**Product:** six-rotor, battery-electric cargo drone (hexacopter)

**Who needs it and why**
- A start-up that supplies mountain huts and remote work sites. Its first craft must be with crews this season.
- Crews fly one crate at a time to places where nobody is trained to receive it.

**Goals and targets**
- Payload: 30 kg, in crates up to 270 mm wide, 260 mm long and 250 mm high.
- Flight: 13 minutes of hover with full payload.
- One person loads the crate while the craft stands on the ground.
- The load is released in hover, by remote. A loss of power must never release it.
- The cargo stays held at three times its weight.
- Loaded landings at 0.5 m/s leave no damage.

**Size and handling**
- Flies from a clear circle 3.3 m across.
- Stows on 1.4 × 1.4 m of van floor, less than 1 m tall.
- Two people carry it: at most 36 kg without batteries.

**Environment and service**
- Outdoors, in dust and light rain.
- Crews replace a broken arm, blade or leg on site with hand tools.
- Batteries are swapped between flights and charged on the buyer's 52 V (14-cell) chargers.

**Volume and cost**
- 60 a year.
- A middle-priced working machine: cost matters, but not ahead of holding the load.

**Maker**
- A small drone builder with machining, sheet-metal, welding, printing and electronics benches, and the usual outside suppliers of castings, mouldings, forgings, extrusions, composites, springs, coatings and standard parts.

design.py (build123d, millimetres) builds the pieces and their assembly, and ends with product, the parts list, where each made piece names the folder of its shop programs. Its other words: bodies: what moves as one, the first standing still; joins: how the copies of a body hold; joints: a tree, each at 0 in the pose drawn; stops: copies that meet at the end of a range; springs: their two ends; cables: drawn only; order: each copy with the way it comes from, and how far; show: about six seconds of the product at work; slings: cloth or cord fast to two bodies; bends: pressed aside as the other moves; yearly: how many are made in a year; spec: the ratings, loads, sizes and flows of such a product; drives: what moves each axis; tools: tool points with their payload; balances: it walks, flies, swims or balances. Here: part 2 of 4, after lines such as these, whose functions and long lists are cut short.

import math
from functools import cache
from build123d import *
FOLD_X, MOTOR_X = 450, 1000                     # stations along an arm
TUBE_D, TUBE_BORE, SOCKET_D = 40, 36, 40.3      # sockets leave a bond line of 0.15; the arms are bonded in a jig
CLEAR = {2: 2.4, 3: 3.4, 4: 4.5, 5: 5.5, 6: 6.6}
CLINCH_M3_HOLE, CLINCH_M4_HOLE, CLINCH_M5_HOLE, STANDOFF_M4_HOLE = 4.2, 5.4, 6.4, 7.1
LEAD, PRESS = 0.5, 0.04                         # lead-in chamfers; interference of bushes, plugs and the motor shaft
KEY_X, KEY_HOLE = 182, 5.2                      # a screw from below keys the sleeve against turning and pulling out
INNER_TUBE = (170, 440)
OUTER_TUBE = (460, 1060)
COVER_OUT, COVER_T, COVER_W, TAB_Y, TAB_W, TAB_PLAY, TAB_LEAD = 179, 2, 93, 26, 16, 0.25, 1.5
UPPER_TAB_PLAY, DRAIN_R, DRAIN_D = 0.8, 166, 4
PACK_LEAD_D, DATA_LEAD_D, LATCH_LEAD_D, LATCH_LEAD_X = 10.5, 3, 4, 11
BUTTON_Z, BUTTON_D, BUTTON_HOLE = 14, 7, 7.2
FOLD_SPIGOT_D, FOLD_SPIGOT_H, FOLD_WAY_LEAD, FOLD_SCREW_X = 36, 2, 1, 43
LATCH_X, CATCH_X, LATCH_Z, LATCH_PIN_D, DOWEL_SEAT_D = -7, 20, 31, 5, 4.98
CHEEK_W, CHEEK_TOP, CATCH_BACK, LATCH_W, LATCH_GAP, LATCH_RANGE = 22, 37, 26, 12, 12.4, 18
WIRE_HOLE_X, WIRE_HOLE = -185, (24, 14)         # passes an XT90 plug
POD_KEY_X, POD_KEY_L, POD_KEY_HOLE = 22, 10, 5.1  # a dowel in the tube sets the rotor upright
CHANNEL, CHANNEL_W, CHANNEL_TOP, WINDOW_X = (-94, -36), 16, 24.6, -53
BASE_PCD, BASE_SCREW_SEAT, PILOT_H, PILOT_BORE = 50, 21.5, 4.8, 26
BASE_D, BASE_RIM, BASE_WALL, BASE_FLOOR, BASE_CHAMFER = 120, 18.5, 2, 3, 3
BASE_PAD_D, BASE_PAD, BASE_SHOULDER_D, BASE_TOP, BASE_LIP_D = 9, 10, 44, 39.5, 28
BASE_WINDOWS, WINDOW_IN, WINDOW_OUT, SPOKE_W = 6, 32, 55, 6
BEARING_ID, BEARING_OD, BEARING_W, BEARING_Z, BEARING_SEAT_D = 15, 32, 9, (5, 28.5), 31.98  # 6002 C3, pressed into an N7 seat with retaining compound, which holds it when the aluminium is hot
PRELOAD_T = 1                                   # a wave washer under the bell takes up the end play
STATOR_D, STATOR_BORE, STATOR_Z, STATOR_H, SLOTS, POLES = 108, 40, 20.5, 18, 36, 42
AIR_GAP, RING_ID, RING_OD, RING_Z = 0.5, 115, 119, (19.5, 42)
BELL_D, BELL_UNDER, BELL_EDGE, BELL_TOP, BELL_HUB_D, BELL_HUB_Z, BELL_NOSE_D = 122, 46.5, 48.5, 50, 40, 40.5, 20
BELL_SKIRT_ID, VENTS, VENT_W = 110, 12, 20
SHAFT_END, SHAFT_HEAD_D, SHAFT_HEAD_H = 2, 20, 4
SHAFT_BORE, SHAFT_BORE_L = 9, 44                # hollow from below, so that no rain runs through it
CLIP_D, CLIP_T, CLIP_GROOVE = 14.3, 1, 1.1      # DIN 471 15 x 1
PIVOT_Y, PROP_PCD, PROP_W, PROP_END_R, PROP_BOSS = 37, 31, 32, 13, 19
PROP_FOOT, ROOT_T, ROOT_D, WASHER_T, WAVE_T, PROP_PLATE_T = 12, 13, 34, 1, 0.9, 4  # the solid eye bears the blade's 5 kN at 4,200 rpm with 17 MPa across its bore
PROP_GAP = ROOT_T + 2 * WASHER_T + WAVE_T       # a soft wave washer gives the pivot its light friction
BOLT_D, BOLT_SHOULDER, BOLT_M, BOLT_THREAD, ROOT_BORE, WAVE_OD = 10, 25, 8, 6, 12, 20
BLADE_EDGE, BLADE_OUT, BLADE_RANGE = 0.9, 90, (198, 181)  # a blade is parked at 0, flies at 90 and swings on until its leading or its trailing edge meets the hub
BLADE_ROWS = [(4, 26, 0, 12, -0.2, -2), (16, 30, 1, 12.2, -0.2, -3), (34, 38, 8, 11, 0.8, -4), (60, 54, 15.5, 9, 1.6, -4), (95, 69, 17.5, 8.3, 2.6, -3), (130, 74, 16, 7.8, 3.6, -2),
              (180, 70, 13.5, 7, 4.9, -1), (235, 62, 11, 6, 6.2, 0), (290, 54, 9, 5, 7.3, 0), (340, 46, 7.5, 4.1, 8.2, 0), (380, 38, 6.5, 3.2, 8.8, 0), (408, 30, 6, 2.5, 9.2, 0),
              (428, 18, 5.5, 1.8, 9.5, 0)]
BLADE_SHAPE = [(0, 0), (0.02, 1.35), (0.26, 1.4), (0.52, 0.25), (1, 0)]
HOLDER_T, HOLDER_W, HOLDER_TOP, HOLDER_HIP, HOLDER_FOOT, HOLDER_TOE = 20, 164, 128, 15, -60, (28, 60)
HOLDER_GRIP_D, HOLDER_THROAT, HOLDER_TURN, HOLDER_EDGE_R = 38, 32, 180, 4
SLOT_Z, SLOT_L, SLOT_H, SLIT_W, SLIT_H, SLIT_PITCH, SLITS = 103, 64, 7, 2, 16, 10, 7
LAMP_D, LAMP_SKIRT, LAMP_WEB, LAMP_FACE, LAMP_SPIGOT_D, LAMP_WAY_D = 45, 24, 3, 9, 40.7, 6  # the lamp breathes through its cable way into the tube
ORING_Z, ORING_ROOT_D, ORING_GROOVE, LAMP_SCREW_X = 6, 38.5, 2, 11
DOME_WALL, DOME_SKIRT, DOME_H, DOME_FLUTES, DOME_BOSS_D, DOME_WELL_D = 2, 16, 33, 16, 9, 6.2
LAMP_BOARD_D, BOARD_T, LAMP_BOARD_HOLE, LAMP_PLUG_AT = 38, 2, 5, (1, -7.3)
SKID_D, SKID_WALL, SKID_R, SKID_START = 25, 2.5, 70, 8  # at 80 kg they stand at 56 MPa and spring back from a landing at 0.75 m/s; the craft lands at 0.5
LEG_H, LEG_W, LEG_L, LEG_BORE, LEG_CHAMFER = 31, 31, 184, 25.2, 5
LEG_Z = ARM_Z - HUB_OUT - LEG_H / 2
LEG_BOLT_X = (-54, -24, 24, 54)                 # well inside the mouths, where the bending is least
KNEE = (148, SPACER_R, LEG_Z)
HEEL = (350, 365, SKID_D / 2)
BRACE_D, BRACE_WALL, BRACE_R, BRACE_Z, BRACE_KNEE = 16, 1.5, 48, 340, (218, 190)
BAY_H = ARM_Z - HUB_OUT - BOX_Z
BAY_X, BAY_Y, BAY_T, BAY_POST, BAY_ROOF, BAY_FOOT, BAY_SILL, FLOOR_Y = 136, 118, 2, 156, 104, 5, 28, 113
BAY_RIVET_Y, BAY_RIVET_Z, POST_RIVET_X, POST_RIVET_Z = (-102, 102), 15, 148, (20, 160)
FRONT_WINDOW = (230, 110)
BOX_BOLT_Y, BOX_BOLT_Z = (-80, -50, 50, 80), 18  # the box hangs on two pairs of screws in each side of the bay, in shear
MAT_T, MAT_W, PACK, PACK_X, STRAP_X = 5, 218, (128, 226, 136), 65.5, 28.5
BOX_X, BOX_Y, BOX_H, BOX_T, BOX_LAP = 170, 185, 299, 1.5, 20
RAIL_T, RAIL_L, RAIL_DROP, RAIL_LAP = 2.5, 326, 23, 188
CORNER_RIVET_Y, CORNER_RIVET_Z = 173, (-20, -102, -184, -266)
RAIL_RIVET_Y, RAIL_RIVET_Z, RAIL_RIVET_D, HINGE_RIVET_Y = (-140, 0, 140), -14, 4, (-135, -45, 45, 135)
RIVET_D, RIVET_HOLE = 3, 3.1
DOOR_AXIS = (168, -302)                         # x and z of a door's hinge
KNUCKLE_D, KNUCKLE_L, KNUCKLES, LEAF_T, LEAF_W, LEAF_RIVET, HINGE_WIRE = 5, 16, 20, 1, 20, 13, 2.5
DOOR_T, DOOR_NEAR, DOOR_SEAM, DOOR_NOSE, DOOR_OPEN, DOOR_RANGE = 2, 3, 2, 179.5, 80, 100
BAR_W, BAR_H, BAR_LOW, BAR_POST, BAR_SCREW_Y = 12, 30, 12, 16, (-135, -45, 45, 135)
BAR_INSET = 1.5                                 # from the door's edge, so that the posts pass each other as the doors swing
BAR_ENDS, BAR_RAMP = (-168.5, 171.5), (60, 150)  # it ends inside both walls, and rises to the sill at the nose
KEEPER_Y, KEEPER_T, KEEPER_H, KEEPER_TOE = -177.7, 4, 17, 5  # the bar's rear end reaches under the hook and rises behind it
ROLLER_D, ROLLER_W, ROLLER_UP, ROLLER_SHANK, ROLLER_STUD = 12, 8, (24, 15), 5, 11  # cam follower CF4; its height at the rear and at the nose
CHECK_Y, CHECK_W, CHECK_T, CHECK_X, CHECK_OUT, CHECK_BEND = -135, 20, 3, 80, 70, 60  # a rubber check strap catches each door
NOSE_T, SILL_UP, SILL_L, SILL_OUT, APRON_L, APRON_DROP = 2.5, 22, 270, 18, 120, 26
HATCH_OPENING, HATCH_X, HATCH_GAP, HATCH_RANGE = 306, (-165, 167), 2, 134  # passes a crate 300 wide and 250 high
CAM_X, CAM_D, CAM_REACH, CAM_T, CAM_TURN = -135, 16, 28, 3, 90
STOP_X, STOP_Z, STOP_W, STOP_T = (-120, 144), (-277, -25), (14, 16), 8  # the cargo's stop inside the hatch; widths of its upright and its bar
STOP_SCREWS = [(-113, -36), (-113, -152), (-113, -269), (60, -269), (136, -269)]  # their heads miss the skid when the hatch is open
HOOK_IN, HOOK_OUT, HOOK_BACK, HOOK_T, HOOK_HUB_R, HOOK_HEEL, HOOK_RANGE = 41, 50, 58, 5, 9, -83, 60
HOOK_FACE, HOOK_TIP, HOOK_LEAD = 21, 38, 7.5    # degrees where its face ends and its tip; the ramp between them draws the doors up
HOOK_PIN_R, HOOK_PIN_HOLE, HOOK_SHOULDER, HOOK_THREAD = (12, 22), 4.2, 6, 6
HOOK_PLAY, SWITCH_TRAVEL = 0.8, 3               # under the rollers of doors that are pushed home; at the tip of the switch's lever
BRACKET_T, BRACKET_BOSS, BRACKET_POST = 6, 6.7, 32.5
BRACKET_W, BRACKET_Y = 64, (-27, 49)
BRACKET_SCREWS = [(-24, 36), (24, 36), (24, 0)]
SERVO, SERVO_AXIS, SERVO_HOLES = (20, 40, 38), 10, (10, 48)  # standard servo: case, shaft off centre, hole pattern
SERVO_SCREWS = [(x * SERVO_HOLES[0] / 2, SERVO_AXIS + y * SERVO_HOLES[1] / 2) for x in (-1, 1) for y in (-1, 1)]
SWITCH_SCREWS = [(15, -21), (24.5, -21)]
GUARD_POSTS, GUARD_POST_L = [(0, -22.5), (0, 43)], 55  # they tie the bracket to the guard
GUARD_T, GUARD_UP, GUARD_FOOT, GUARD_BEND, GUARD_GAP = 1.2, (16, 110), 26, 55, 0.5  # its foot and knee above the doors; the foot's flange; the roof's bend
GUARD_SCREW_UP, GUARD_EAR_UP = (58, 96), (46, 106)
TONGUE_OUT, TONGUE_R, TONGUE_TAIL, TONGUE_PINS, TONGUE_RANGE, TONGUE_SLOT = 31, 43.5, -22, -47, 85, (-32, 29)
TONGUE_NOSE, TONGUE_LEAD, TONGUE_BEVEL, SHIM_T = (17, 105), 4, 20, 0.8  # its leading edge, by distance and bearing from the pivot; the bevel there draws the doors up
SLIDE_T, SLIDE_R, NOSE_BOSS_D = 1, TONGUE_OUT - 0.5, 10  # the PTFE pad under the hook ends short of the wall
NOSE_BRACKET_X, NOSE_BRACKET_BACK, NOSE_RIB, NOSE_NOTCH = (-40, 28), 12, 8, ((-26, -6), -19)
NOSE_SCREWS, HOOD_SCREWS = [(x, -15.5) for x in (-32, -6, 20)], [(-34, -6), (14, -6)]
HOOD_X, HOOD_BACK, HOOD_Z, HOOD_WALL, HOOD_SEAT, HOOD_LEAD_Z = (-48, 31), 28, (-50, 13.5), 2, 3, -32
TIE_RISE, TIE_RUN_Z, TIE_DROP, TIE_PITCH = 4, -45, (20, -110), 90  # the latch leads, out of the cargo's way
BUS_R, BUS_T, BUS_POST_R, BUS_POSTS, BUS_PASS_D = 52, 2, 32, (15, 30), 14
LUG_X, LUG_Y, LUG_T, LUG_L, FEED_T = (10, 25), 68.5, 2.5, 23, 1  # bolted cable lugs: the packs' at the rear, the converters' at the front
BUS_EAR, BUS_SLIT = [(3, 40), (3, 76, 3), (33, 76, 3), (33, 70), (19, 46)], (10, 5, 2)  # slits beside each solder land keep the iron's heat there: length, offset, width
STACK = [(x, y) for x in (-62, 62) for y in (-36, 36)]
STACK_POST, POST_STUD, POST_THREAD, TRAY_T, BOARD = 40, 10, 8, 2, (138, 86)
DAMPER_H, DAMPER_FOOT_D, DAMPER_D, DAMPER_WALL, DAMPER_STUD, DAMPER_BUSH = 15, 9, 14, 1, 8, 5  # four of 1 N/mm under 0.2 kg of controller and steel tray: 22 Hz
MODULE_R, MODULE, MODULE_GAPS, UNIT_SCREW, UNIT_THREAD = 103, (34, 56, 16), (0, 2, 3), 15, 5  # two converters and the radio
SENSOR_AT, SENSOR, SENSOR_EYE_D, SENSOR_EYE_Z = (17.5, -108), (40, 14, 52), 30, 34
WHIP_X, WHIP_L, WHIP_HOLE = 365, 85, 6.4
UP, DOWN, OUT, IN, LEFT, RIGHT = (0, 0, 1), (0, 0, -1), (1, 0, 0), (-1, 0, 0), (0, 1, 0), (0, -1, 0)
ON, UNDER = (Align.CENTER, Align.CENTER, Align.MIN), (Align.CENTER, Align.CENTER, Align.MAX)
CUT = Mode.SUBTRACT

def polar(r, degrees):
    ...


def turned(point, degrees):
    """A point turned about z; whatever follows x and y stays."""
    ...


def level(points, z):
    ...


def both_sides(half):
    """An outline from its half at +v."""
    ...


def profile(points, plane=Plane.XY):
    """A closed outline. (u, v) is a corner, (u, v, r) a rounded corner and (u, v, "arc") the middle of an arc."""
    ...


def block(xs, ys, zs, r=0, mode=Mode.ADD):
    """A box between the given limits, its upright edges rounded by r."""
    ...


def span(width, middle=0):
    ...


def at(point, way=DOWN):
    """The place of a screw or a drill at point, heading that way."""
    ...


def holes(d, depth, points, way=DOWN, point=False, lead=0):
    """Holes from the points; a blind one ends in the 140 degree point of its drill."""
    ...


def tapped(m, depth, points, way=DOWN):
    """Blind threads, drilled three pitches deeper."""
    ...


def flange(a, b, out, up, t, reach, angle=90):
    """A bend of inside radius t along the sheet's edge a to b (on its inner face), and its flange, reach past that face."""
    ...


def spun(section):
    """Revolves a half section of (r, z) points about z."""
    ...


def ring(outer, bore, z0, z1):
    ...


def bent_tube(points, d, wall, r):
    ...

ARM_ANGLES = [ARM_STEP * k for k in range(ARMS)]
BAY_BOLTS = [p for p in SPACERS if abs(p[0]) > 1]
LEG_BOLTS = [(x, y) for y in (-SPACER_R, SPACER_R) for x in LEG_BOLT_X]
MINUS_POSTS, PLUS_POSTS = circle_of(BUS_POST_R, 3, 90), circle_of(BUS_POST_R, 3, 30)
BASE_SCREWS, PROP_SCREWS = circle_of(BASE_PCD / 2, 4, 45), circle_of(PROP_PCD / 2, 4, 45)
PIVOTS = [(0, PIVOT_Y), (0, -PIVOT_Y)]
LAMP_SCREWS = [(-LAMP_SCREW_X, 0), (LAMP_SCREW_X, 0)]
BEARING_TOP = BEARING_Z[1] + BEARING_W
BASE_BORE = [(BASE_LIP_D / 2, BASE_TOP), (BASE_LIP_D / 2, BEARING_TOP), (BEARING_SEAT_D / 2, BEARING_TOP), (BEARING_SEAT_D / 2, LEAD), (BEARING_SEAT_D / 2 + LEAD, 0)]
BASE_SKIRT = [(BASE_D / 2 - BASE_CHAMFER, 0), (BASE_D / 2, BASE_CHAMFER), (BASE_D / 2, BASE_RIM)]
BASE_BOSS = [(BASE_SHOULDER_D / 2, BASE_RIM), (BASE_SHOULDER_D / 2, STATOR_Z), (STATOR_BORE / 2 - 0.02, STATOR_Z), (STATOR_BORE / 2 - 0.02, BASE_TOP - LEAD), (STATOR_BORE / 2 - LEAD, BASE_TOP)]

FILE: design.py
def make_motor_base():
    with BuildPart() as base:
        spun(BASE_BORE + BASE_SKIRT + BASE_BOSS)
        dish = [(BASE_SHOULDER_D / 2, BASE_RIM), (BASE_SHOULDER_D / 2, BASE_FLOOR), (BASE_D / 2 - BASE_WALL, BASE_FLOOR), (BASE_D / 2 - BASE_WALL, BASE_RIM)]
        revolve(profile(dish, Plane.XZ), Axis.Z, mode=CUT)
        with BuildSketch(Plane.XY.offset(BASE_FLOOR)) as pads:  # one for each screw, blended into the boss
            Circle(BASE_SHOULDER_D / 2)
            with Locations(*BASE_SCREWS):
                Circle(BASE_PAD_D / 2)
            fillet([v for v in pads.vertices() if any(abs(math.dist((v.X, v.Y), p) - BASE_PAD_D / 2) < 0.01 for p in BASE_SCREWS) and math.hypot(v.X, v.Y) < BASE_PCD / 2], 6.2)
            Circle(STATOR_BORE / 2, mode=CUT)
        extrude(amount=BASE_PAD - BASE_FLOOR)
        with BuildSketch() as windows:  # cooling air and the phase wires pass here
            Circle(WINDOW_OUT)
            Circle(WINDOW_IN, mode=CUT)
            with PolarLocations(WINDOW_OUT / 2, BASE_WINDOWS, 180 / BASE_WINDOWS):
                Rectangle(WINDOW_OUT + 2, SPOKE_W, mode=CUT)
            fillet(windows.vertices(), 4.2)
        extrude(amount=BASE_FLOOR, mode=CUT)
        holes(4, BASE_PAD, level(BASE_SCREWS, BASE_PAD))
    return base.part


def make_bearing_spacer():
    with BuildPart() as spacer:
        ring(BEARING_OD - 0.2, BASE_LIP_D, 0, BEARING_Z[1] - BEARING_Z[0] - BEARING_W)
    return spacer.part


BELL_SPIGOT_Z = BEARING_TOP + PRELOAD_T
BELL_RIM = [(RING_ID / 2 - 0.35, BELL_SPIGOT_Z), (RING_ID / 2 - 0.03, BELL_SPIGOT_Z + 0.32), (RING_ID / 2 - 0.03, RING_Z[1]), (RING_OD / 2 - 0.5, RING_Z[1]),
            (RING_OD / 2 - 0.5, BELL_UNDER), (BELL_D / 2, BELL_UNDER)]
BELL_LID = [(BELL_D / 2, BELL_EDGE - 0.6), (BELL_D / 2 - 0.6, BELL_EDGE), (BELL_HUB_D / 2 + 2, BELL_TOP)]
BELL_BORE = [(BEARING_ID / 2 + LEAD, BELL_TOP), (BEARING_ID / 2, BELL_TOP - LEAD), (BEARING_ID / 2, BELL_SPIGOT_Z)]


def make_motor_bell():
    with BuildPart() as bell:  # once shaft, ring and magnets are in, it is balanced to G6.3 with epoxy putty behind its teeth
        spun(BELL_RIM + BELL_LID + BELL_BORE)
        dish = [(BELL_NOSE_D / 2, BELL_SPIGOT_Z), (BELL_NOSE_D / 2, BELL_HUB_Z), (BELL_HUB_D / 2, BELL_HUB_Z), (BELL_HUB_D / 2, BELL_UNDER),
                (BELL_SKIRT_ID / 2, BELL_UNDER), (BELL_SKIRT_ID / 2, BELL_SPIGOT_Z)]
        revolve(profile(dish, Plane.XZ), Axis.Z, mode=CUT)
        with Locations((0, 0, BELL_UNDER)):
            with PolarLocations(BELL_SKIRT_ID / 2, VENTS):  # the teeth between the vents pump the cooling air
                Box(VENT_W, VENT_W, BELL_UNDER, align=UNDER, mode=CUT)
        holes(4, BELL_TOP - BELL_HUB_Z, level(PROP_SCREWS, BELL_TOP))
    return bell.part


def make_flux_ring():
    with BuildPart() as flux:
        ring(RING_OD, RING_ID, *RING_Z)
        chamfer(flux.edges().filter_by(GeomType.CIRCLE), 0.3)
    return flux.part


JOURNAL_R, SEAT_R, CLIP_Z = BEARING_ID / 2, (BEARING_ID + PRESS) / 2, BEARING_Z[0] - CLIP_GROOVE
SHAFT_TOP = BELL_TOP + SHAFT_HEAD_H
SHAFT_SECTION = [(0, SHAFT_END), (JOURNAL_R - LEAD, SHAFT_END), (JOURNAL_R, SHAFT_END + LEAD), (JOURNAL_R, CLIP_Z), (CLIP_D / 2, CLIP_Z), (CLIP_D / 2, BEARING_Z[0]),
                 (JOURNAL_R, BEARING_Z[0]), (JOURNAL_R, BEARING_TOP), (SEAT_R, BEARING_TOP + 1), (SEAT_R, BELL_TOP, LEAD), (SHAFT_HEAD_D / 2 - 0.03, BELL_TOP),
                 (SHAFT_HEAD_D / 2 - 0.03, SHAFT_TOP - LEAD), (SHAFT_HEAD_D / 2 - LEAD, SHAFT_TOP), (0, SHAFT_TOP)]


def make_motor_shaft():
    with BuildPart() as shaft:  # its head carries the thrust and centres the propeller
        spun(SHAFT_SECTION)
        holes(SHAFT_BORE, SHAFT_BORE_L, [(0, 0, SHAFT_END)], UP, point=True)
    return shaft.part


# ================================================================ propeller
def hub_bar(z):
    waist = [(PROP_W / 2, PROP_BOSS - 4, 10), (PROP_END_R - 1, PROP_BOSS + 6, 10), (PROP_END_R, PIVOT_Y)]
    end = waist + [(0, PIVOT_Y + PROP_END_R, "arc")] + [(-p[0], *p[1:]) for p in reversed(waist)]
    return profile(end + [(-p[0], -p[1], *p[2:]) for p in end], Plane.XY.offset(z))


def make_propeller_hub():
    top, seat = PROP_FOOT + PROP_GAP, PROP_FOOT + PROP_GAP + PROP_PLATE_T - BOLT_SHOULDER
    with BuildPart() as hub:
        extrude(hub_bar(0), top, dir=UP)
        for y in (-1, 1):
            block(span(2 * PROP_W), sorted((y * PROP_BOSS, y * 2 * PIVOT_Y)), (PROP_FOOT, top), mode=CUT)
        holes(SHAFT_HEAD_D, top, [(0, 0, 0)], UP, lead=LEAD)
        holes(CLEAR[4], top, level(PROP_SCREWS, top))
        holes(BOLT_D, PROP_FOOT - seat, level(PIVOTS, PROP_FOOT))
        holes(BOLT_M, PROP_FOOT, level(PIVOTS, PROP_FOOT))
    return hub.part


def make_propeller_plate():
    with BuildPart() as plate:
        extrude(hub_bar(0), PROP_PLATE_T, dir=UP)
        holes(12, PROP_PLATE_T, [(0, 0, PROP_PLATE_T)])
        holes(CLEAR[4], PROP_PLATE_T, level(PROP_SCREWS, PROP_PLATE_T))
        holes(BOLT_D, PROP_PLATE_T, level(PIVOTS, PROP_PLATE_T))  # reamed, so that each bolt is held at both ends
    return plate.part


def camber(x):
    return min(x / 100, 1) * 0.3


def aerofoil(x, width, pitch, thick, rise, ahead):
    """A blade section, its leading edge toward +y, with a land at both edges for the mould's parting."""
    slope, ys = math.tan(math.radians(pitch)), [(ahead + width * (0.5 - u), h) for u, h in BLADE_SHAPE]
    skins = [[(y, rise + y * slope + side * (BLADE_EDGE / 2 + h * (thick - BLADE_EDGE) * (0.5 + side * camber(x)))) for y, h in ys] for side in (1, -1)]
    with BuildSketch(Plane.YZ.offset(x)) as section:
        with BuildLine():
            Bezier(*skins[0])
            Line(skins[0][-1], skins[1][-1])
            Bezier(*reversed(skins[1]))
            Line(skins[1][0], skins[0][0])
        make_face()
    return section.sketch


@cache
def make_blade_ccw():
    """Moulded in one shot by the propeller's maker, and sold in balanced pairs."""
    r, h, sections = ROOT_D / 2, ROOT_T / 2, [aerofoil(*row) for row in BLADE_ROWS]
    with BuildPart() as blade:
        loft(sections)
        spun([(0, -h), (r - 0.15, -h), (r, 0), (r - 0.15, h), (0, h)])
        Cylinder(ROOT_BORE / 2, ROOT_T, mode=CUT)
    return blade.part


def make_blade_cw():
    other_hand = make_blade_ccw()
    with BuildPart() as blade:
        add(mirror(other_hand, Plane.XZ, mode=Mode.PRIVATE))
    return blade.part


def make_blade_holder():
    """Lies flat: x across the arm, y up, the tube's axis at the origin."""
    throat = -math.sqrt(HOLDER_GRIP_D ** 2 - HOLDER_THROAT ** 2) / 2
    half = [(HOLDER_THROAT / 2, throat), (HOLDER_THROAT / 2 + 8, throat - 14, 10), (HOLDER_TOE[0], HOLDER_FOOT, 8), (HOLDER_TOE[1], HOLDER_FOOT, 8),
            (HOLDER_W / 2, HOLDER_HIP, 40), (HOLDER_W / 2, HOLDER_TOP, 14)]
    with BuildPart() as holder:
        extrude(profile(half + [(-p[0], *p[1:]) for p in reversed(half)] + [(0, HOLDER_GRIP_D / 2, "arc")]), HOLDER_T, dir=UP)
        fillet([e for e in holder.edges().filter_by(Plane.XY) if math.hypot(e.center().X, e.center().Y) > TUBE_D / 2], HOLDER_EDGE_R)
        with BuildSketch():
            with Locations((-PIVOT_Y, SLOT_Z), (PIVOT_Y, SLOT_Z)):
                Rectangle(SLOT_L - SLIT_W, SLOT_H)
                with GridLocations(SLIT_PITCH, 1, SLITS, 1):
                    Rectangle(SLIT_W, SLIT_H)
        extrude(amount=HOLDER_T, mode=CUT)
    return holder.part


# ================================================================ lamp
LAMP_INSIDE = [(LAMP_WAY_D / 2, LAMP_FACE), (LAMP_WAY_D / 2, 0), (SOCKET_D / 2, 0), (SOCKET_D / 2, LEAD - LAMP_SKIRT), (SOCKET_D / 2 + LEAD, -LAMP_SKIRT)]
LAMP_OUTSIDE = [(LAMP_D / 2 - LEAD, -LAMP_SKIRT), (LAMP_D / 2, LEAD - LAMP_SKIRT), (LAMP_D / 2, LAMP_WEB)]
LAMP_SPIGOT = [(LAMP_SPIGOT_D / 2, LAMP_WEB), (LAMP_SPIGOT_D / 2, LAMP_FACE - 1), (LAMP_SPIGOT_D / 2 - 0.4, LAMP_FACE)]
BOARD_TOP = LAMP_FACE + BOARD_T


def make_lamp_holder():
    with BuildPart() as holder:
        spun(LAMP_INSIDE + LAMP_OUTSIDE + LAMP_SPIGOT)
        groove = [(r, z) for r, zs in ((ORING_ROOT_D / 2, span(ORING_GROOVE, ORING_Z)), (LAMP_D / 2, span(ORING_GROOVE, ORING_Z)[::-1])) for z in zs]
        revolve(profile(groove, Plane.XZ), Axis.Z, mode=CUT)  # for an O-ring 38 x 1.5
        holes(3, LAMP_FACE, level(LAMP_SCREWS, LAMP_FACE))
    return holder.part


DOME_FOOT = LAMP_WEB + 0.5


def dome_section(wall, foot=DOME_FOOT):
    r, top = LAMP_D / 2 - wall, DOME_H - wall
    return [(0, foot), (r, foot), (r - 0.15, DOME_SKIRT), (r - 0.5, top, 14 - wall), (0, top)]


def make_lamp_dome():
    bosses = level(LAMP_SCREWS, BOARD_TOP)
    with BuildPart() as dome:
        spun(dome_section(0))
        with Locations((0, 0, DOME_FOOT)):
            with PolarLocations(LAMP_D / 2 - 0.9, DOME_FLUTES):
                Cone(1.7, 0.5, DOME_SKIRT, align=ON)
        with BuildPart(mode=CUT):
            spun(dome_section(DOME_WALL))
            with Locations(*bosses):
                Cone(DOME_BOSS_D / 2, DOME_BOSS_D / 2 + 0.4, DOME_H - BOARD_TOP, align=ON, mode=CUT)
        with Locations(*level(LAMP_SCREWS, BOARD_TOP + DOME_WALL)):
            Cone(DOME_WELL_D / 2, DOME_WELL_D / 2 + 0.4, DOME_H - BOARD_TOP, align=ON, mode=CUT)
        holes(CLEAR[3], DOME_WALL, bosses, UP)
    return dome.part


def make_lamp_board():
    with BuildPart() as board:
        Cylinder(LAMP_BOARD_D / 2, BOARD_T, align=ON)
        holes(3.2, BOARD_T, level(LAMP_SCREWS, BOARD_T))
        holes(LAMP_BOARD_HOLE, BOARD_T, [(0, 0, BOARD_T)])
    return board.part


# ================================================================ landing gear
SKID_PATH = [(SKID_START, *KNEE[1:]), KNEE, HEEL]
SKID_PATH += [(x, -y, z) for x, y, z in reversed(SKID_PATH)]
LEG_WAY = (Vector(HEEL) - Vector(KNEE)).normalized()
BRACE_END = tuple(Vector(KNEE) + LEG_WAY * ((BRACE_Z - LEG_Z) / LEG_WAY.Z))
BRACE_PATH = [BRACE_END, (*BRACE_KNEE, BRACE_Z)]
BRACE_PATH += [(x, -y, z) for x, y, z in reversed(BRACE_PATH)]
COPES = [((BRACE_END[0], y * BRACE_END[1], BRACE_Z), (LEG_WAY.X, y * LEG_WAY.Y, LEG_WAY.Z)) for y in (1, -1)]
COPE_D = SKID_D + 0.2


def make_skid():
    with BuildPart() as skid:
        bent_tube(SKID_PATH, SKID_D, SKID_WALL, SKID_R)
        holes(CLEAR[5], LEG_H, [(x, y, LEG_Z + LEG_H / 2) for x, y in LEG_BOLTS if x > 0])
    return skid.part


def make_skid_brace():
    with BuildPart() as brace:
        bent_tube(BRACE_PATH, BRACE_D, BRACE_WALL, BRACE_R)
        with Locations(*[at(*cope) for cope in COPES]):
            Cylinder(COPE_D / 2, 3 * BRACE_D, mode=CUT)
    return brace.part


def make_leg_socket():
    """Takes a leg from each side, so that their moments cancel."""
    w, h, c = LEG_W / 2, LEG_H / 2, LEG_CHAMFER
    with BuildPart() as socket:
        extrude(profile([(w, h), (-w, h), (-w, c - h), (c - w, -h), (w - c, -h), (w, c - h)], Plane.YZ), LEG_L / 2, both=True)
        holes(LEG_BORE, LEG_L / 2 - SKID_START, [(LEG_L / 2, 0, 0)], IN, lead=LEAD)
        holes(LEG_BORE, LEG_L / 2 - SKID_START, [(-LEG_L / 2, 0, 0)], OUT, lead=LEAD)
        holes(CLEAR[5], LEG_H, [(x, 0, h) for x in LEG_BOLT_X])
        holes(CLEAR[6], LEG_H, [(0, 0, h)])
    return socket.part


# ================================================================ battery bay
def make_bay_side():
    inner, t = BAY_X - BAY_T, BAY_T
    y, top = BAY_Y - 2 * t, BAY_H - 2 * t
    with BuildPart() as side:
        block((inner, BAY_X), (-y, y), (BAY_FOOT, top - 2 * t))
        block((inner, BAY_X), (2 * t - y, y - 2 * t), (top - 2 * t, top))
        flange((inner, 2 * t - y, top), (inner, y - 2 * t, top), UP, IN, t, inner - BAY_ROOF)
        for way in (-1, 1):
            flange((BAY_X, way * y, BAY_FOOT), (BAY_X, way * y, top - 2 * t), (0, way, 0), OUT, t, BAY_POST - BAY_X)
        holes(CLEAR[6], t, [(x, y, BAY_H) for x, y in BAY_BOLTS if x > 0])
        holes(RIVET_HOLE, t, [(BAY_X, y, BAY_RIVET_Z) for y in BAY_RIVET_Y], IN)
        holes(CLINCH_M5_HOLE, t, [(BAY_X, y, BOX_BOLT_Z) for y in BOX_BOLT_Y], IN)
        holes(RIVET_HOLE, 2 * BAY_Y, [(POST_RIVET_X, BAY_Y, z) for z in POST_RIVET_Z], RIGHT)
    return side.part


def make_bay_floor():
    x = BAY_X - BAY_T
    with BuildPart() as floor:
        block((-x, x), (-FLOOR_Y, FLOOR_Y), (0, BAY_T))
        for way in (-1, 1):
            flange((way * x, -FLOOR_Y, BAY_T), (way * x, FLOOR_Y, BAY_T), (way, 0, 0), UP, BAY_T, BAY_SILL - BAY_T)
        holes(RIVET_HOLE, 2 * BAY_POST, [(BAY_POST, y, BAY_RIVET_Z) for y in BAY_RIVET_Y], IN)
        holes(CLEAR[5], 2 * BAY_POST, [(BAY_POST, y, BOX_BOLT_Z) for y in BOX_BOLT_Y], IN)
        holes(12, BAY_T, level(BAY_BOLTS, BAY_T))  # for the driver
    return floor.part


FRONT_RIVETS = [(x, z) for x in (-POST_RIVET_X, POST_RIVET_X) for z in POST_RIVET_Z]


def make_bay_front():
    """Lies flat, y up."""
    middle = sum(POST_RIVET_Z) / 2
    with BuildPart() as front:
        block((-BAY_POST, BAY_POST), span(2 * (middle - BAY_FOOT), middle), (0, BOX_T), 3)
        block(span(FRONT_WINDOW[0]), span(FRONT_WINDOW[1], middle), (0, BOX_T), 15, CUT)
        holes(RIVET_HOLE, BOX_T, level(FRONT_RIVETS, BOX_T))
    return front.part


def make_bay_mat():
    with BuildPart() as mat:
        block(span(MAT_W), (-FLOOR_Y, FLOOR_Y), (0, MAT_T), 5)
    return mat.part


# ================================================================ cargo box
DOOR_TOP = DOOR_AXIS[1] - LEAF_T / 2            # the shut doors' inner face
CORNER_RIVETS = [(y, z) for y in (-CORNER_RIVET_Y, CORNER_RIVET_Y) for z in CORNER_RIVET_Z]
RAIL_RIVETS, HINGE_RIVETS = [(y, RAIL_RIVET_Z) for y in RAIL_RIVET_Y], [(y, DOOR_AXIS[1] + LEAF_RIVET) for y in HINGE_RIVET_Y]
GUARD_SCREWS = [(-CORNER_RIVET_Y, DOOR_TOP + up) for up in GUARD_SCREW_UP]
ROLLER_X, SILL_Z = DOOR_SEAM + BAR_INSET + BAR_W / 2, DOOR_TOP + SILL_UP
HOOK_Z = DOOR_TOP + ROLLER_UP[0] + math.sqrt((HOOK_IN - HOOK_PLAY - ROLLER_D / 2) ** 2 - ROLLER_X ** 2)
TONGUE_Z = DOOR_TOP + ROLLER_UP[1] - ROLLER_D / 2 - HOOK_PLAY - HOOK_T  # the nose hook's underside


def make_box_side():
    """Lies flat, y up; turned over, it is the other side."""
    with BuildPart() as side:
        block((-BOX_Y, BOX_Y), (-BOX_H, 0), (0, BOX_T), 1.5)
        holes(RIVET_HOLE, BOX_T, level(CORNER_RIVETS + HINGE_RIVETS, BOX_T))
        holes(RAIL_RIVET_D + 0.1, BOX_T, level(RAIL_RIVETS, BOX_T))
        holes(CLEAR[4], BOX_T, level(GUARD_SCREWS, BOX_T))
    return side.part


def end_wall(t):
    """At +y, with the flanges that the sides are riveted to."""
    x, y = BOX_X - BOX_T - 2 * t, BOX_Y - t
    block((-x, x), (y, BOX_Y), (DOOR_TOP, 0))
    for way in (-1, 1):
        flange((way * x, y, DOOR_TOP), (way * x, y, 0), (way, 0, 0), RIGHT, t, BOX_LAP - t)
    holes(RIVET_HOLE, 2 * BOX_X, [(BOX_X, CORNER_RIVET_Y, z) for z in CORNER_RIVET_Z], IN)

def make_box_end():
    with BuildPart() as end:
        end_wall(BOX_T)
        holes(CLEAR[4], BOX_T, [(u, BOX_Y, HOOK_Z + v) for u, v in BRACKET_SCREWS], RIGHT)
        holes(CLEAR[4], 2 * BOX_X, [(BOX_X, -y, z) for y, z in GUARD_SCREWS], IN)
    return end.part


def make_box_nose():
    """The cargo slides in over its folded sill, level with the door bars; the apron under the sill is the beam that carries the nose latch."""
    t, across = NOSE_T, Plane.XZ.offset(-BOX_Y)
    corner, knee, relief = BOX_X - BOX_T - 2 * t, SILL_Z - 2 * t, SILL_L / 2 + 3
    apron = [(corner, DOOR_TOP), (APRON_L / 2, DOOR_TOP - APRON_DROP, 40)]
    opening = [(HATCH_OPENING / 2, 0), (HATCH_OPENING / 2, SILL_Z, 3), (relief, SILL_Z), (relief, knee - t, 1.4), (SILL_L / 2, knee - t, 1.4), (SILL_L / 2, knee)]
    mirrored = lambda half: profile(half + [(-p[0], *p[1:]) for p in reversed(half)], across)
    (left, right), (low, high) = TONGUE_SLOT, span(HOOK_T + 1.2, TONGUE_Z + HOOK_T / 2)
    with BuildPart() as nose:
        end_wall(t)
        extrude(mirrored(apron), t, dir=RIGHT)
        extrude(mirrored(opening), t, dir=RIGHT, mode=CUT)
        flange((-SILL_L / 2, BOX_Y, knee), (SILL_L / 2, BOX_Y, knee), UP, LEFT, t, SILL_OUT)
        extrude(profile([(left, low, 1.2), (right, low, 1.2), (right, high, 1.2), (left, high, 1.2)], across), t, dir=RIGHT, mode=CUT)
        holes(CLEAR[4], t, [(u, BOX_Y, TONGUE_Z + v) for u, v in NOSE_SCREWS], RIGHT)
    return nose.part


HATCH_AXIS = (BOX_X + LEAF_T / 2, BOX_Y + HATCH_GAP + BOX_T + LEAF_T / 2)
HATCH_RIVET, HATCH_MIDDLE = HATCH_AXIS[1] - CORNER_RIVET_Y, (CORNER_RIVET_Z[0] + CORNER_RIVET_Z[-1]) / 2  # its hinge shares the corner's rivets
HATCH_RIVETS = [(HATCH_AXIS[0] - HATCH_RIVET, z) for z in CORNER_RIVET_Z]


def make_hatch():
    """Lies flat, y up, its outer face at z = 0."""
    with BuildPart() as hatch:
        block(HATCH_X, (SILL_Z + 2, 0), (0, BOX_T), 3)
        holes(RIVET_HOLE, BOX_T, level(HATCH_RIVETS, BOX_T))
        holes(CAM_D + 0.3, BOX_T, [(CAM_X, HATCH_MIDDLE, BOX_T)])
        holes(CLEAR[4], BOX_T, level(STOP_SCREWS, BOX_T))
    return hatch.part


def make_hatch_stop():
    """In the hatch's axes. Its bar holds the cargo clear of the sill; its upright leads the push to the cam latch and the upper pad."""
    (left, right), (foot, top), (upright, bar) = STOP_X, STOP_Z, STOP_W
    outline = [(left, foot, 3), (right, foot, 3), (right, foot + bar, 3), (left + upright, foot + bar, 6), (left + upright, top, 3), (left, top, 3)]
    with BuildPart() as stop:
        extrude(profile(outline, Plane.XY.offset(BOX_T)), STOP_T, dir=UP)
        holes(4, STOP_T, level(STOP_SCREWS, BOX_T + STOP_T))
    return stop.part


RAIL_FACE = BAY_X + BAY_T + RAIL_T              # under the washers of the box's screws


def make_box_rail():
    """A Z from the box's side up to the bay's."""
    t = RAIL_T
    inner, outer = RAIL_FACE + t, BOX_X - BOX_T - 2 * t
    with BuildPart() as rail:
        web = [(inner, RAIL_LAP / 2), (inner + t, RAIL_LAP / 2), (inner + t, RAIL_L / 2, 3), (outer, RAIL_L / 2)]
        extrude(profile(both_sides(web)), t, dir=DOWN)
        flange((outer, -RAIL_L / 2, -t), (outer, RAIL_L / 2, -t), OUT, DOWN, t, RAIL_DROP - t)
        flange((inner, -RAIL_LAP / 2, 0), (inner, RAIL_LAP / 2, 0), IN, UP, t, BAY_SILL)
        holes(RAIL_RIVET_D + 0.1, 2 * t, [(BOX_X, y, z) for y, z in RAIL_RIVETS], IN)
        holes(CLEAR[5], t, [(RAIL_FACE, y, BOX_BOLT_Z) for y in BOX_BOLT_Y], IN)
    return rail.part


BAR_X = ROLLER_X - DOOR_AXIS[0]


def make_door():
    """Shut, from its hinge's axis, inner face at z = 0; turned over, it is the other door."""
    with BuildPart() as door:
        block((DOOR_SEAM - DOOR_AXIS[0], -DOOR_NEAR), (-BOX_Y, DOOR_NOSE), (-DOOR_T, 0), 2)
        holes(RIVET_HOLE, DOOR_T, [(-LEAF_RIVET, y, 0) for y in HINGE_RIVET_Y])
        holes(CLEAR[4], DOOR_T, [(BAR_X, y, 0) for y in BAR_SCREW_Y] + [(-CHECK_OUT, CHECK_Y, 0)])
    return door.part


def make_door_bar():
    """Its keeper holds the rear hook on the roller, whatever pushes on the wall."""
    (rear, nose), back = BAR_ENDS, KEEPER_Y - KEEPER_T
    ramp = [(nose, 0), (nose, SILL_UP, 2), (BAR_RAMP[1], SILL_UP, 50), (BAR_RAMP[0], BAR_LOW, 50)]
    post = [(rear + BAR_POST + 3, BAR_LOW, 3.1), (rear + BAR_POST, BAR_H, 2), (rear, BAR_H, 2)]
    keeper = [(rear, KEEPER_TOE, 3.1), (KEEPER_Y, KEEPER_TOE, 3.1), (KEEPER_Y, KEEPER_H, 1), (back, KEEPER_H, 1), (back, 0)]
    with BuildPart() as bar:
        extrude(profile(ramp + post + keeper, Plane.YZ), BAR_W / 2, both=True)
        holes(4, BAR_LOW, [(0, y, BAR_LOW) for y in BAR_SCREW_Y[:-1]])
        tapped(4, BAR_LOW, [(0, BAR_SCREW_Y[-1], 0)], UP)
        for end, up, way in zip(BAR_ENDS, ROLLER_UP, (LEFT, RIGHT)):
            tapped(4, 12, [(0, end, up)], way)
    return bar.part


def handed(points, hand):
    return [(hand * x, y) for x, y in points]


SERVO_SEATS = [sorted((SERVO_AXIS + way * (SERVO[1] / 2 + 0.3), SERVO_AXIS + way * (SERVO[1] / 2 + 8))) for way in (-1, 1)]  # the posts under a servo's ears


def make_latch_bracket():
    """Lies on the rear wall: y up, z away from the wall."""
    with BuildPart() as bracket:
        block(span(BRACKET_W), BRACKET_Y, (0, BRACKET_T), 4)
        Cylinder(5, BRACKET_BOSS, align=ON)
        for seat, end in zip(SERVO_SEATS, BRACKET_Y):
            block(span(17), (min(end, *seat), max(end, *seat)), (BRACKET_T, BRACKET_BOSS), 2)
            block(span(17), seat, (BRACKET_BOSS, BRACKET_POST), 2)
        holes(5, BRACKET_BOSS, [(0, 0, BRACKET_BOSS)])
        holes(4, BRACKET_BOSS, level(BRACKET_SCREWS + GUARD_POSTS, BRACKET_BOSS))
        holes(2, BRACKET_T, level(SWITCH_SCREWS + handed(SWITCH_SCREWS, -1), BRACKET_T))
        tapped(3, 8, level(SERVO_SCREWS, BRACKET_POST))
    return bracket.part


GUARD_Y, GUARD_X = BOX_T + BRACKET_BOSS + GUARD_POST_L - BOX_Y, BOX_X - 2 * BOX_T  # its back, and the outside of its ears
GUARD_FOOT_Z = DOOR_TOP + GUARD_UP[0]


def make_latch_guard():
    """A bulkhead across the box, which hands the cargo's push to the sides. Tied to the bracket, it is also the rear wall's rib; its roof sheds what lies on it."""
    t, y, wall = GUARD_T, GUARD_Y, BOX_T - BOX_Y
    x, low, high = GUARD_X - 2 * t, GUARD_FOOT_Z + 2 * t, DOOR_TOP + GUARD_UP[1]
    ear, folded = [DOOR_TOP + up for up in GUARD_EAR_UP], x - 2 * t
    with BuildPart() as guard:
        block((-folded, folded), (y, y + t), (low, high))
        block((-x, x), (y, y + t), (low + 2 * t, ear[1]))
        flange((-folded, y, low), (folded, y, low), DOWN, RIGHT, t, GUARD_FOOT)
        flange((-folded, y, high), (folded, y, high), UP, RIGHT, t, y - wall - GUARD_GAP, GUARD_BEND)
        for way in (-1, 1):
            flange((way * x, y, low + 2 * t), (way * x, y, ear[1]), (way, 0, 0), RIGHT, t, y - wall - BOX_T - GUARD_GAP)
            corner = [(wall, low), (y - 10, low), (BOX_LAP - BOX_Y, ear[0]), (wall, ear[0])]  # clears the corner's rivet
            extrude(profile(corner, Plane.YZ.offset(way * GUARD_X)), t, dir=(-way, 0, 0), mode=CUT)
        holes(CLINCH_M4_HOLE, 2 * GUARD_X, [(GUARD_X, *screw) for screw in GUARD_SCREWS], IN)
        holes(CLEAR[4], t, [(u, y, HOOK_Z + v) for u, v in GUARD_POSTS], LEFT)
        holes(CLEAR[4], t, [(way * CHECK_X, CHECK_Y, GUARD_FOOT_Z) for way in (-1, 1)], UP)
        eave = Plane((-TIE_DROP[0], y, high + t * math.tan(math.radians(GUARD_BEND / 2))), x_dir=OUT, z_dir=(0, *polar(1, GUARD_BEND)))
        with Locations(eave.location * Pos(0, (wall - y) / math.sin(math.radians(GUARD_BEND)), 0)):  # the latch's lead passes here
            Box(LATCH_LEAD_D + 4, 6 * TIE_RISE, 6 * t, mode=CUT)
    return guard.part


def hanging(r, degrees):
    """A point so many degrees from straight down."""
    return polar(r, degrees - 90)


HOOK_PINS = [hanging(r, HOOK_HEEL) for r in HOOK_PIN_R]


def make_door_hook():
    """Shut. Its face is concentric with the pivot, so the doors' weight cannot turn it; its back deepens with the bending, to hold half the cargo at 5 g."""
    spine = lambda along, aside: turned((aside, -along), HOOK_HEEL)
    outline = [hanging(HOOK_IN + HOOK_LEAD, HOOK_TIP), (*hanging(HOOK_IN + HOOK_LEAD / 2, (HOOK_FACE + HOOK_TIP) / 2), "arc"), hanging(HOOK_IN, HOOK_FACE),
               (*hanging(HOOK_IN, -20), "arc"), hanging(HOOK_IN, HOOK_HEEL + 22),
               (*spine(HOOK_IN - 0.5, HOOK_HUB_R - 2), 5), spine(0, HOOK_HUB_R), (*spine(-HOOK_HUB_R, 0), "arc"), spine(0, -HOOK_HUB_R),
               (*spine(HOOK_BACK, -HOOK_HUB_R), 8), hanging(HOOK_BACK, HOOK_HEEL + 5), (*hanging(HOOK_BACK - 2.5, -45), "arc"), hanging(HOOK_OUT, -8), (*hanging(HOOK_OUT, 10), "arc"),
               hanging(HOOK_OUT, HOOK_TIP)]
    with BuildPart() as hook:
        extrude(profile(outline), HOOK_T, dir=UP)
        holes(6, HOOK_T, [(0, 0, HOOK_T)])
        holes(HOOK_PIN_HOLE, HOOK_T, level(HOOK_PINS, HOOK_T))
    return hook.part


TONGUE_HOLES = [hanging(r, TONGUE_PINS) for r in HOOK_PIN_R]
SERVO_FACE, HORN_Z = BRACKET_POST - 10, BRACKET_POST - 15
NOSE_SERVO = Plane((0, 0, HORN_Z - BRACKET_T - 0.5), x_dir=RIGHT, z_dir=DOWN).location  # the servo hangs under the bracket, its horn just clear of it
NOSE_POST = NOSE_SERVO.position.Z - BRACKET_POST


def on_lead(along, back=0):
    """A point along the nose hook's leading edge, so far behind it."""
    return turned((-along, back - TONGUE_NOSE[0]), TONGUE_NOSE[1])


TONGUE_OUTLINE = [on_lead(0), on_lead(math.sqrt(TONGUE_R ** 2 - TONGUE_NOSE[0] ** 2)), (*hanging(TONGUE_R, 0), "arc"), hanging(TONGUE_R, TONGUE_TAIL),
                  (*hanging(HOOK_PIN_R[-1] + 9, TONGUE_PINS - 12), 6), hanging(HOOK_HUB_R, TONGUE_PINS - 90), (*hanging(HOOK_HUB_R, 190), "arc"), hanging(HOOK_HUB_R, TONGUE_NOSE[1] + 58)]


def make_nose_hook():
    """Shut. A flat tongue that swings in under the rollers, below the sill; the doors' weight acts along its pivot and cannot turn it."""
    run = TONGUE_LEAD / math.tan(math.radians(TONGUE_BEVEL))
    with BuildPart() as tongue:
        extrude(profile(TONGUE_OUTLINE), HOOK_T, dir=UP)
        section = Plane(on_lead(0), x_dir=Vector(on_lead(0, 1)) - Vector(on_lead(0)), z_dir=Vector(on_lead(0)) - Vector(on_lead(1)))
        extrude(profile([(0, HOOK_T - TONGUE_LEAD), (run, HOOK_T), (0, HOOK_T)], section), TONGUE_R, both=True, mode=CUT)
        holes(6, HOOK_T, [(0, 0, HOOK_T)])
        holes(HOOK_PIN_HOLE, HOOK_T, level(TONGUE_HOLES, HOOK_T))
    return tongue.part


def make_hook_pad():
    """Shut. The loaded nose hook slides on it; the horn's pins take it along."""
    with BuildPart() as pad:
        extrude(profile(TONGUE_OUTLINE), SLIDE_T, dir=DOWN)
        Cylinder(SLIDE_R, SLIDE_T, align=UNDER, mode=Mode.INTERSECT)
        holes(NOSE_BOSS_D + 0.4, SLIDE_T, [(0, 0, 0)])
        holes(CLEAR[4], SLIDE_T, level(TONGUE_HOLES, 0))
    return pad.part


def make_nose_bracket():
    """From the top of its pivot's boss, round which the hook's pad lies; its rib is screwed to the apron."""
    (notch_x, notch_y), wall = NOSE_NOTCH, -TONGUE_OUT
    with BuildPart() as bracket:
        block(NOSE_BRACKET_X, (wall, NOSE_BRACKET_BACK), (-BRACKET_T, -SLIDE_T), 2)
        Cylinder(NOSE_BOSS_D / 2, SLIDE_T, align=UNDER)
        block(NOSE_BRACKET_X, (wall, wall + NOSE_RIB), (NOSE_POST, -BRACKET_T), 2)
        for low, high in SERVO_SEATS:
            block((-high, -low), (-8.5, NOSE_BRACKET_BACK), (NOSE_POST, -BRACKET_T), 2)
        block(notch_x, (notch_y, 2 * NOSE_BRACKET_BACK), (-BRACKET_T, 0), 4.2, CUT)  # the horn's pins pass here
        holes(5, BRACKET_T, [(0, 0, 0)])
        holes(4, NOSE_RIB, [(x, wall, z) for x, z in NOSE_SCREWS], LEFT)
        tapped(3, 8, [(-y, -x, NOSE_POST) for x, y in SERVO_SCREWS], UP)
        tapped(3, 7, [(x, NOSE_BRACKET_BACK, z) for x, z in HOOD_SCREWS], RIGHT)
    return bracket.part


def make_latch_hood():
    """Covers the nose latch, under the sill; it is open to the wall and at its foot."""
    (left, right), (foot, roof), t, wall = HOOD_X, HOOD_Z, HOOD_WALL, GUARD_GAP - TONGUE_OUT
    side = lambda sunk: [(wall, foot), (HOOD_BACK - sunk, foot), (HOOD_BACK - sunk, roof - sunk, 5 - sunk), (wall, roof - sunk)]
    screws = lambda y: [(x, y, z) for x, z in HOOD_SCREWS]
    with BuildPart() as hood:
        extrude(profile(side(0), Plane.YZ.offset(left)), right - left, dir=OUT)
        extrude(profile(side(t), Plane.YZ.offset(left + t)), right - left - 2 * t, dir=OUT, mode=CUT)
        with Locations(*[at(p, LEFT) for p in screws(NOSE_BRACKET_BACK)]):
            Cylinder(5, HOOD_BACK - NOSE_BRACKET_BACK, align=UNDER)
        holes(6.6, HOOD_BACK, screws(NOSE_BRACKET_BACK + HOOD_SEAT), LEFT)
        holes(CLEAR[3] + 0.2, HOOD_SEAT, screws(NOSE_BRACKET_BACK), LEFT)
        block((right - t, right), (wall, wall + TIE_RISE + LATCH_LEAD_D), span(LATCH_LEAD_D + 2, HOOD_LEAD_Z), mode=CUT)
    return hood.part


# ================================================================ electrics
def make_busbar():
    """As it lies for minus; turned half round, it is the plus bar."""
    length, aside, width = BUS_SLIT
    with BuildPart() as bar:
        Cylinder(BUS_R, BUS_T, align=ON)
        for way in (-1, 1):
            extrude(profile([(-p[0], way * p[1], *p[2:]) for p in BUS_EAR]), BUS_T, dir=UP)
        with Locations(*[Rot(0, 0, a) * Pos(BUS_R, y) for a in ARM_ANGLES for y in (-aside, aside)]):
            Box(2 * length, width, BUS_T, align=ON, mode=CUT)
        holes(CLEAR[5], BUS_T, [(-x, y, BUS_T) for x in LUG_X for y in (-LUG_Y, LUG_Y)])
        holes(CLEAR[4], BUS_T, level(MINUS_POSTS, BUS_T))
        holes(BUS_PASS_D, BUS_T, level(PLUS_POSTS, BUS_T))
    return bar.part


def make_power_board():
    with BuildPart() as board:
        block(span(BOARD[0]), span(BOARD[1]), (0, BOARD_T), 5)
        holes(4.3, BOARD_T, level(STACK, BOARD_T))
    return board.part


def make_avionics_tray():
    x, y = STACK[-1]
    corner = [(40, 22, 10), (x + 6, y - 12, 6), (x + 6, y + 6, 6), (x - 14, y + 6, 6), (30, 28, 10)]
    half = corner + [(-p[0], *p[1:]) for p in reversed(corner)]
    with BuildPart() as tray:
        extrude(profile(both_sides(half)), TRAY_T, dir=UP)
        holes(CLEAR[4], TRAY_T, level(STACK, TRAY_T))
    return tray.part


# ================================================================ bought parts
def hex_socket(af, top, depth):
    with BuildSketch(Plane.XY.offset(top)) as key:
        RegularPolygon(af / 2, 6, major_radius=False)
    extrude(key.sketch, -depth, mode=CUT)


@cache
def button_screw(m, length):
    d, h, af = {3: (5.7, 1.65, 2), 4: (7.6, 2.2, 2.5), 5: (9.5, 2.75, 3), 6: (10.5, 3.3, 4)}[m]
    with BuildPart() as screw:
        spun([(0, -length), (m / 2, -length), (m / 2, 0), (d / 2, 0), (d / 2, 0.15 * h), (0.45 * d, 0.4 * h), (0.21 * d, h), (0, h)])
        hex_socket(af * 0.9, h, 0.6 * h)
    return screw.part


@cache
def cap_screw(m, length):
    d, af = {2: (3.8, 1.5), 3: (5.5, 2.5), 4: (7, 3), 5: (8.5, 4)}[m]
    with BuildPart() as screw:
        spun([(0, -length), (m / 2, -length), (m / 2, 0), (d / 2, 0), (d / 2, m), (0, m)])
        hex_socket(af, m, 0.55 * m)
    return screw.part


@cache
def shoulder_screw(d, shoulder, m, thread, head_d, head_h):
    r = (d - 0.03) / 2
    with BuildPart() as screw:
        spun([(0, -shoulder - thread), (m / 2, -shoulder - thread), (m / 2, -shoulder), (r, -shoulder), (r, 0), (head_d / 2, 0), (head_d / 2, head_h - 0.6), (head_d / 2 - 0.6, head_h), (0, head_h)])
        hex_socket(d / 2, head_h, 0.6 * head_h)
    return screw.part


@cache
def rivet(grip, d=RIVET_D):
    r, head, h = d / 2, 0.875 * d, 0.6 * d
    with BuildPart() as set_rivet:
        spun([(0, -grip - h), (0.65 * head, -grip - 0.7 * h, "arc"), (head, -grip), (r, -grip), (r, 0), (head, 0), (0.65 * head, 0.7 * h, "arc"), (0, h)])
    return set_rivet.part


@cache
def bush(outer, bore, z0, z1, flange_d=0, flange_t=0):
    """Tubes, washers, bearing rings and bushes; a flange stands on z1."""
    with BuildPart() as round_part:
        ring(outer, bore, z0, z1)
        if flange_d:
            ring(flange_d, bore, z1, z1 + flange_t)
    return round_part.part


@cache
def make_dowel(length=CHEEK_W):
    with BuildPart() as dowel:
        Cylinder(LATCH_PIN_D / 2, length, align=ON)
        chamfer(dowel.edges().filter_by(GeomType.CIRCLE), LEAD)
    return dowel.part


def hex_nut(m):
    """Lock nuts M4 and M5, and the thin nuts of the button, the sockets and the cam latch."""
    af, h, top = {4: (7, 3.2, 5), 5: (8, 4.7, 6.2), 7: (9, 2, 2), 16: (20, 3, 3)}[m]
    with BuildPart() as nut:
        with BuildSketch():
            RegularPolygon(af / 2, 6, major_radius=False)
        extrude(amount=h)
        Cylinder(af / 2 - 0.3, top, align=ON)
        holes(m, top, [(0, 0, top)])
    return nut.part


def open_ring(outer, bore, t, gap):
    with BuildPart() as clip:
        ring(outer, bore, 0, t)
        block((0, outer), span(gap), (0, t), mode=CUT)
    return clip.part


def make_o_ring():
    with BuildPart() as seal:
        Torus(19.75, 0.75)
    return seal.part


def make_inner_tube(whip=False):
    with BuildPart() as tube:
        ring(TUBE_D, TUBE_BORE, *INNER_TUBE)
        holes(3.1, TUBE_D, [(0, TUBE_D / 2, FOLD_X - FOLD_SCREW_X)], RIGHT)
        holes(KEY_HOLE, TUBE_D / 2, [(0, 0, KEY_X)], OUT)
        if whip:
            holes(WHIP_HOLE, TUBE_D / 2, [(0, 0, WHIP_X)], OUT)
    return tube.part


def make_outer_tube():
    with BuildPart() as tube:
        ring(TUBE_D, TUBE_BORE, *OUTER_TUBE)
        holes(3.1, TUBE_D, [(0, TUBE_D / 2, FOLD_X + FOLD_SCREW_X)], RIGHT)
        holes(POD_KEY_HOLE, TUBE_D / 2, [(0, 0, MOTOR_X + POD_KEY_X)], IN)
        holes(DRAIN_D, TUBE_D / 2, [(0, 0, MOTOR_X + POD_KEY_X)], OUT)
        with BuildSketch(Plane.YZ):
            with Locations((0, MOTOR_X + WIRE_HOLE_X)):
                RectangleRounded(WIRE_HOLE[1] + 0.4, WIRE_HOLE[0] + 0.4, 4.4)
        extrude(amount=-TUBE_D, mode=CUT)
    return tube.part


def make_pod_grommet():
    with BuildPart() as liner:  # keeps the leads off the carbon's edge
        block(span(WIRE_HOLE[0] + PRESS), span(WIRE_HOLE[1] + PRESS), (-6, 0), 4.2)
        block(span(WIRE_HOLE[0] - 2), span(WIRE_HOLE[1] - 2), (-6, 0), 3.2, CUT)
    return liner.part


def make_cable_clip():
    with BuildPart() as clip:
        block(span(16), span(16), (0, TIE_RISE - LATCH_LEAD_D / 2), 2)
        block(span(8), span(6), (0, TIE_RISE + LATCH_LEAD_D / 2 + 1.2))
        holes(LATCH_LEAD_D + 0.2, 16, [(0, 8, TIE_RISE)], RIGHT)
    return clip.part


COIL_R = (42, 52)


def make_stator_core():
    with BuildPart() as core:
        with BuildSketch():
            Circle(COIL_R[0] - 0.5)
            with PolarLocations(31, 6):
                SlotOverall(20, 11, rotation=90, mode=CUT)
            Circle(STATOR_BORE / 2, mode=CUT)
            with PolarLocations(sum(COIL_R) / 2, SLOTS):
                Rectangle(COIL_R[1] - COIL_R[0] + 2, 3.4)
            with PolarLocations(STATOR_D / 2 - 0.9, SLOTS):
                Rectangle(1.6, 7.4)
        extrude(amount=STATOR_H)
    return core.part


def make_stator_winding():
    with BuildPart() as winding:
        with Locations((0, 0, STATOR_H / 2)):
            with PolarLocations(sum(COIL_R) / 2, SLOTS):
                Box(COIL_R[1] - COIL_R[0], 6.8, STATOR_H + 7)
                Box(COIL_R[1] - COIL_R[0], 3.4, STATOR_H, mode=CUT)
        ring(2 * COIL_R[0] + 8, 2 * COIL_R[0] + 2, -5, -3)
    return winding.part


def make_magnet_ring():
    with BuildPart() as magnets:
        ring(RING_ID - 0.06, STATOR_D + 2 * AIR_GAP, 0, STATOR_H)
        with PolarLocations(STATOR_D / 2 + 1.5, POLES):
            Box(3, 1.6, STATOR_H, align=ON, mode=CUT)
    return magnets.part


CONTROLLER = (WIRE_HOLE_X + WIRE_HOLE[0] / 2 + 6, CHANNEL[0] - 2)  # clear of the cable entry; the leads are soldered ahead of its capacitors
CONTROLLER_T, CONTROLLER_PADS = 7, 14


def make_speed_controller():
    with BuildPart() as controller:  # heat spreader, board and capacitors
        block(CONTROLLER, span(42), (0, CONTROLLER_T), 3)
        for y in (-14, 0, 14):
            with Locations(at((CONTROLLER[0] + CONTROLLER_PADS + 4, y, 13), OUT)):
                Cylinder(6.3, 26, align=UNDER)
        block((CONTROLLER[1] - 33, CONTROLLER[1] - 6), span(34), (CONTROLLER_T, 10), 1)
    return controller.part


def oval_grommet(slot, t, lip, rise, lead_d=0, lead_xs=()):
    """A rubber plug in a slot of a sheet t thick, with a hole that grips each lead."""
    with BuildPart() as grommet:
        for z, h, grow in ((-1, 1, 1), (0, t, 0), (t, rise, lip)):
            with BuildSketch(Plane.XY.offset(z)):
                SlotOverall(slot[0] + 2 * grow, slot[1] + 2 * grow)
            extrude(amount=h)
        if lead_d:
            holes(lead_d, t + rise + 1, [(side * x, 0, t + rise) for x in lead_xs for side in (-1, 1)])
    return grommet.part


@cache
def post(height, stud=POST_STUD, d=8, deep=POST_THREAD):
    """Male and female M4."""
    with BuildPart() as pillar:
        Cylinder(d / 2, height, align=ON)
        Cylinder(2, stud, align=UNDER)
        holes(4, deep, [(0, 0, height)])
    return pillar.part


def make_tray_damper():
    """A hollow ball of thin wall between its foot and its bush."""
    foot, r, t, head = DAMPER_FOOT_D / 2, DAMPER_D / 2, DAMPER_WALL, DAMPER_H - DAMPER_BUSH - 1
    middle = (2 + head) / 2
    with BuildPart() as damper:
        spun([(0, 0), (foot, 0), (foot, 2), (r, middle, "arc"), (foot, head), (foot, DAMPER_H), (0, DAMPER_H)])
        room = [(0, 2 + t), (foot - t / 2, 2 + t), (r - t, middle, "arc"), (foot - t / 2, head - t), (0, head - t)]
        revolve(profile(room, Plane.XZ), Axis.Z, mode=CUT)
        Cylinder(2, DAMPER_STUD, align=UNDER)
        holes(4, DAMPER_BUSH, [(0, 0, DAMPER_H)])
        holes(1, DAMPER_BUSH + 3, [(0, 0, DAMPER_H)])
    return damper.part


BUS_GAP = BUS_POSTS[1] - BUS_POSTS[0] - BUS_T
CONTACT_Z = (1 - BUS_GAP / 2, BUS_GAP / 2 - 1)


def make_arm_socket():
    """XT90, from the busbars' rim midway between them."""
    with BuildPart() as socket:
        block((1, 21), span(10), span(21), 1)
        block((9, 21), span(8), span(19), mode=CUT)
        for z in CONTACT_Z:
            block((1, 9), span(5), span(2, z), mode=CUT)
    return socket.part


def make_socket_contact():
    with BuildPart() as contact:
        block((-8, 9), span(5), span(2))
    return contact.part


def cable_lug(t, width, barrel):
    """Its palm lies on z = 0 round the bolt, and its barrel points along y."""
    with BuildPart() as lug:
        block(span(width), (-width / 2, 10), (0, t), width / 2 - 2)
        with Locations(at((0, 9, barrel / 2), LEFT)):
            Cylinder(barrel / 2, LUG_L - 9, align=UNDER)
        holes(5.3, t, [(0, 0, t)])
    return lug.part


def make_arm_plug():
    with BuildPart() as plug:
        block((9, 21), span(8 + PRESS), span(19 + PRESS))  # a push fit in its socket
        block((21, 36), span(10), span(21), 1)
    return plug.part


MODULE_SCREWS, SENSOR_SCREWS = [(0, -UNIT_SCREW), (0, UNIT_SCREW)], [(-UNIT_SCREW, 0), (UNIT_SCREW, 0)]


def module(size, screws=(), r=3):
    with BuildPart() as case:
        block(span(size[0]), span(size[1]), (0, size[2]), r)
        chamfer(case.edges().group_by(Axis.Z)[-1], 1)
        if screws:
            holes(3, UNIT_THREAD + 1, level(screws, 0), UP)
    return case.part


def make_current_sensor():
    with BuildPart() as sensor:
        block(span(SENSOR[0]), span(SENSOR[1]), (0, SENSOR[2]), 2)
        holes(SENSOR_EYE_D, SENSOR[1], [(0, SENSOR[1] / 2, SENSOR_EYE_Z)], RIGHT)
        holes(3, UNIT_THREAD + 1, level(SENSOR_SCREWS, 0), UP)
    return sensor.part


def make_button():
    with BuildPart() as button:
        spun([(0, -COVER_T - 14), (BUTTON_D / 2, -COVER_T - 14), (BUTTON_D / 2, 0), (5, 0), (5, 1.5), (3, 2.5), (0, 2.5)])
    return button.part
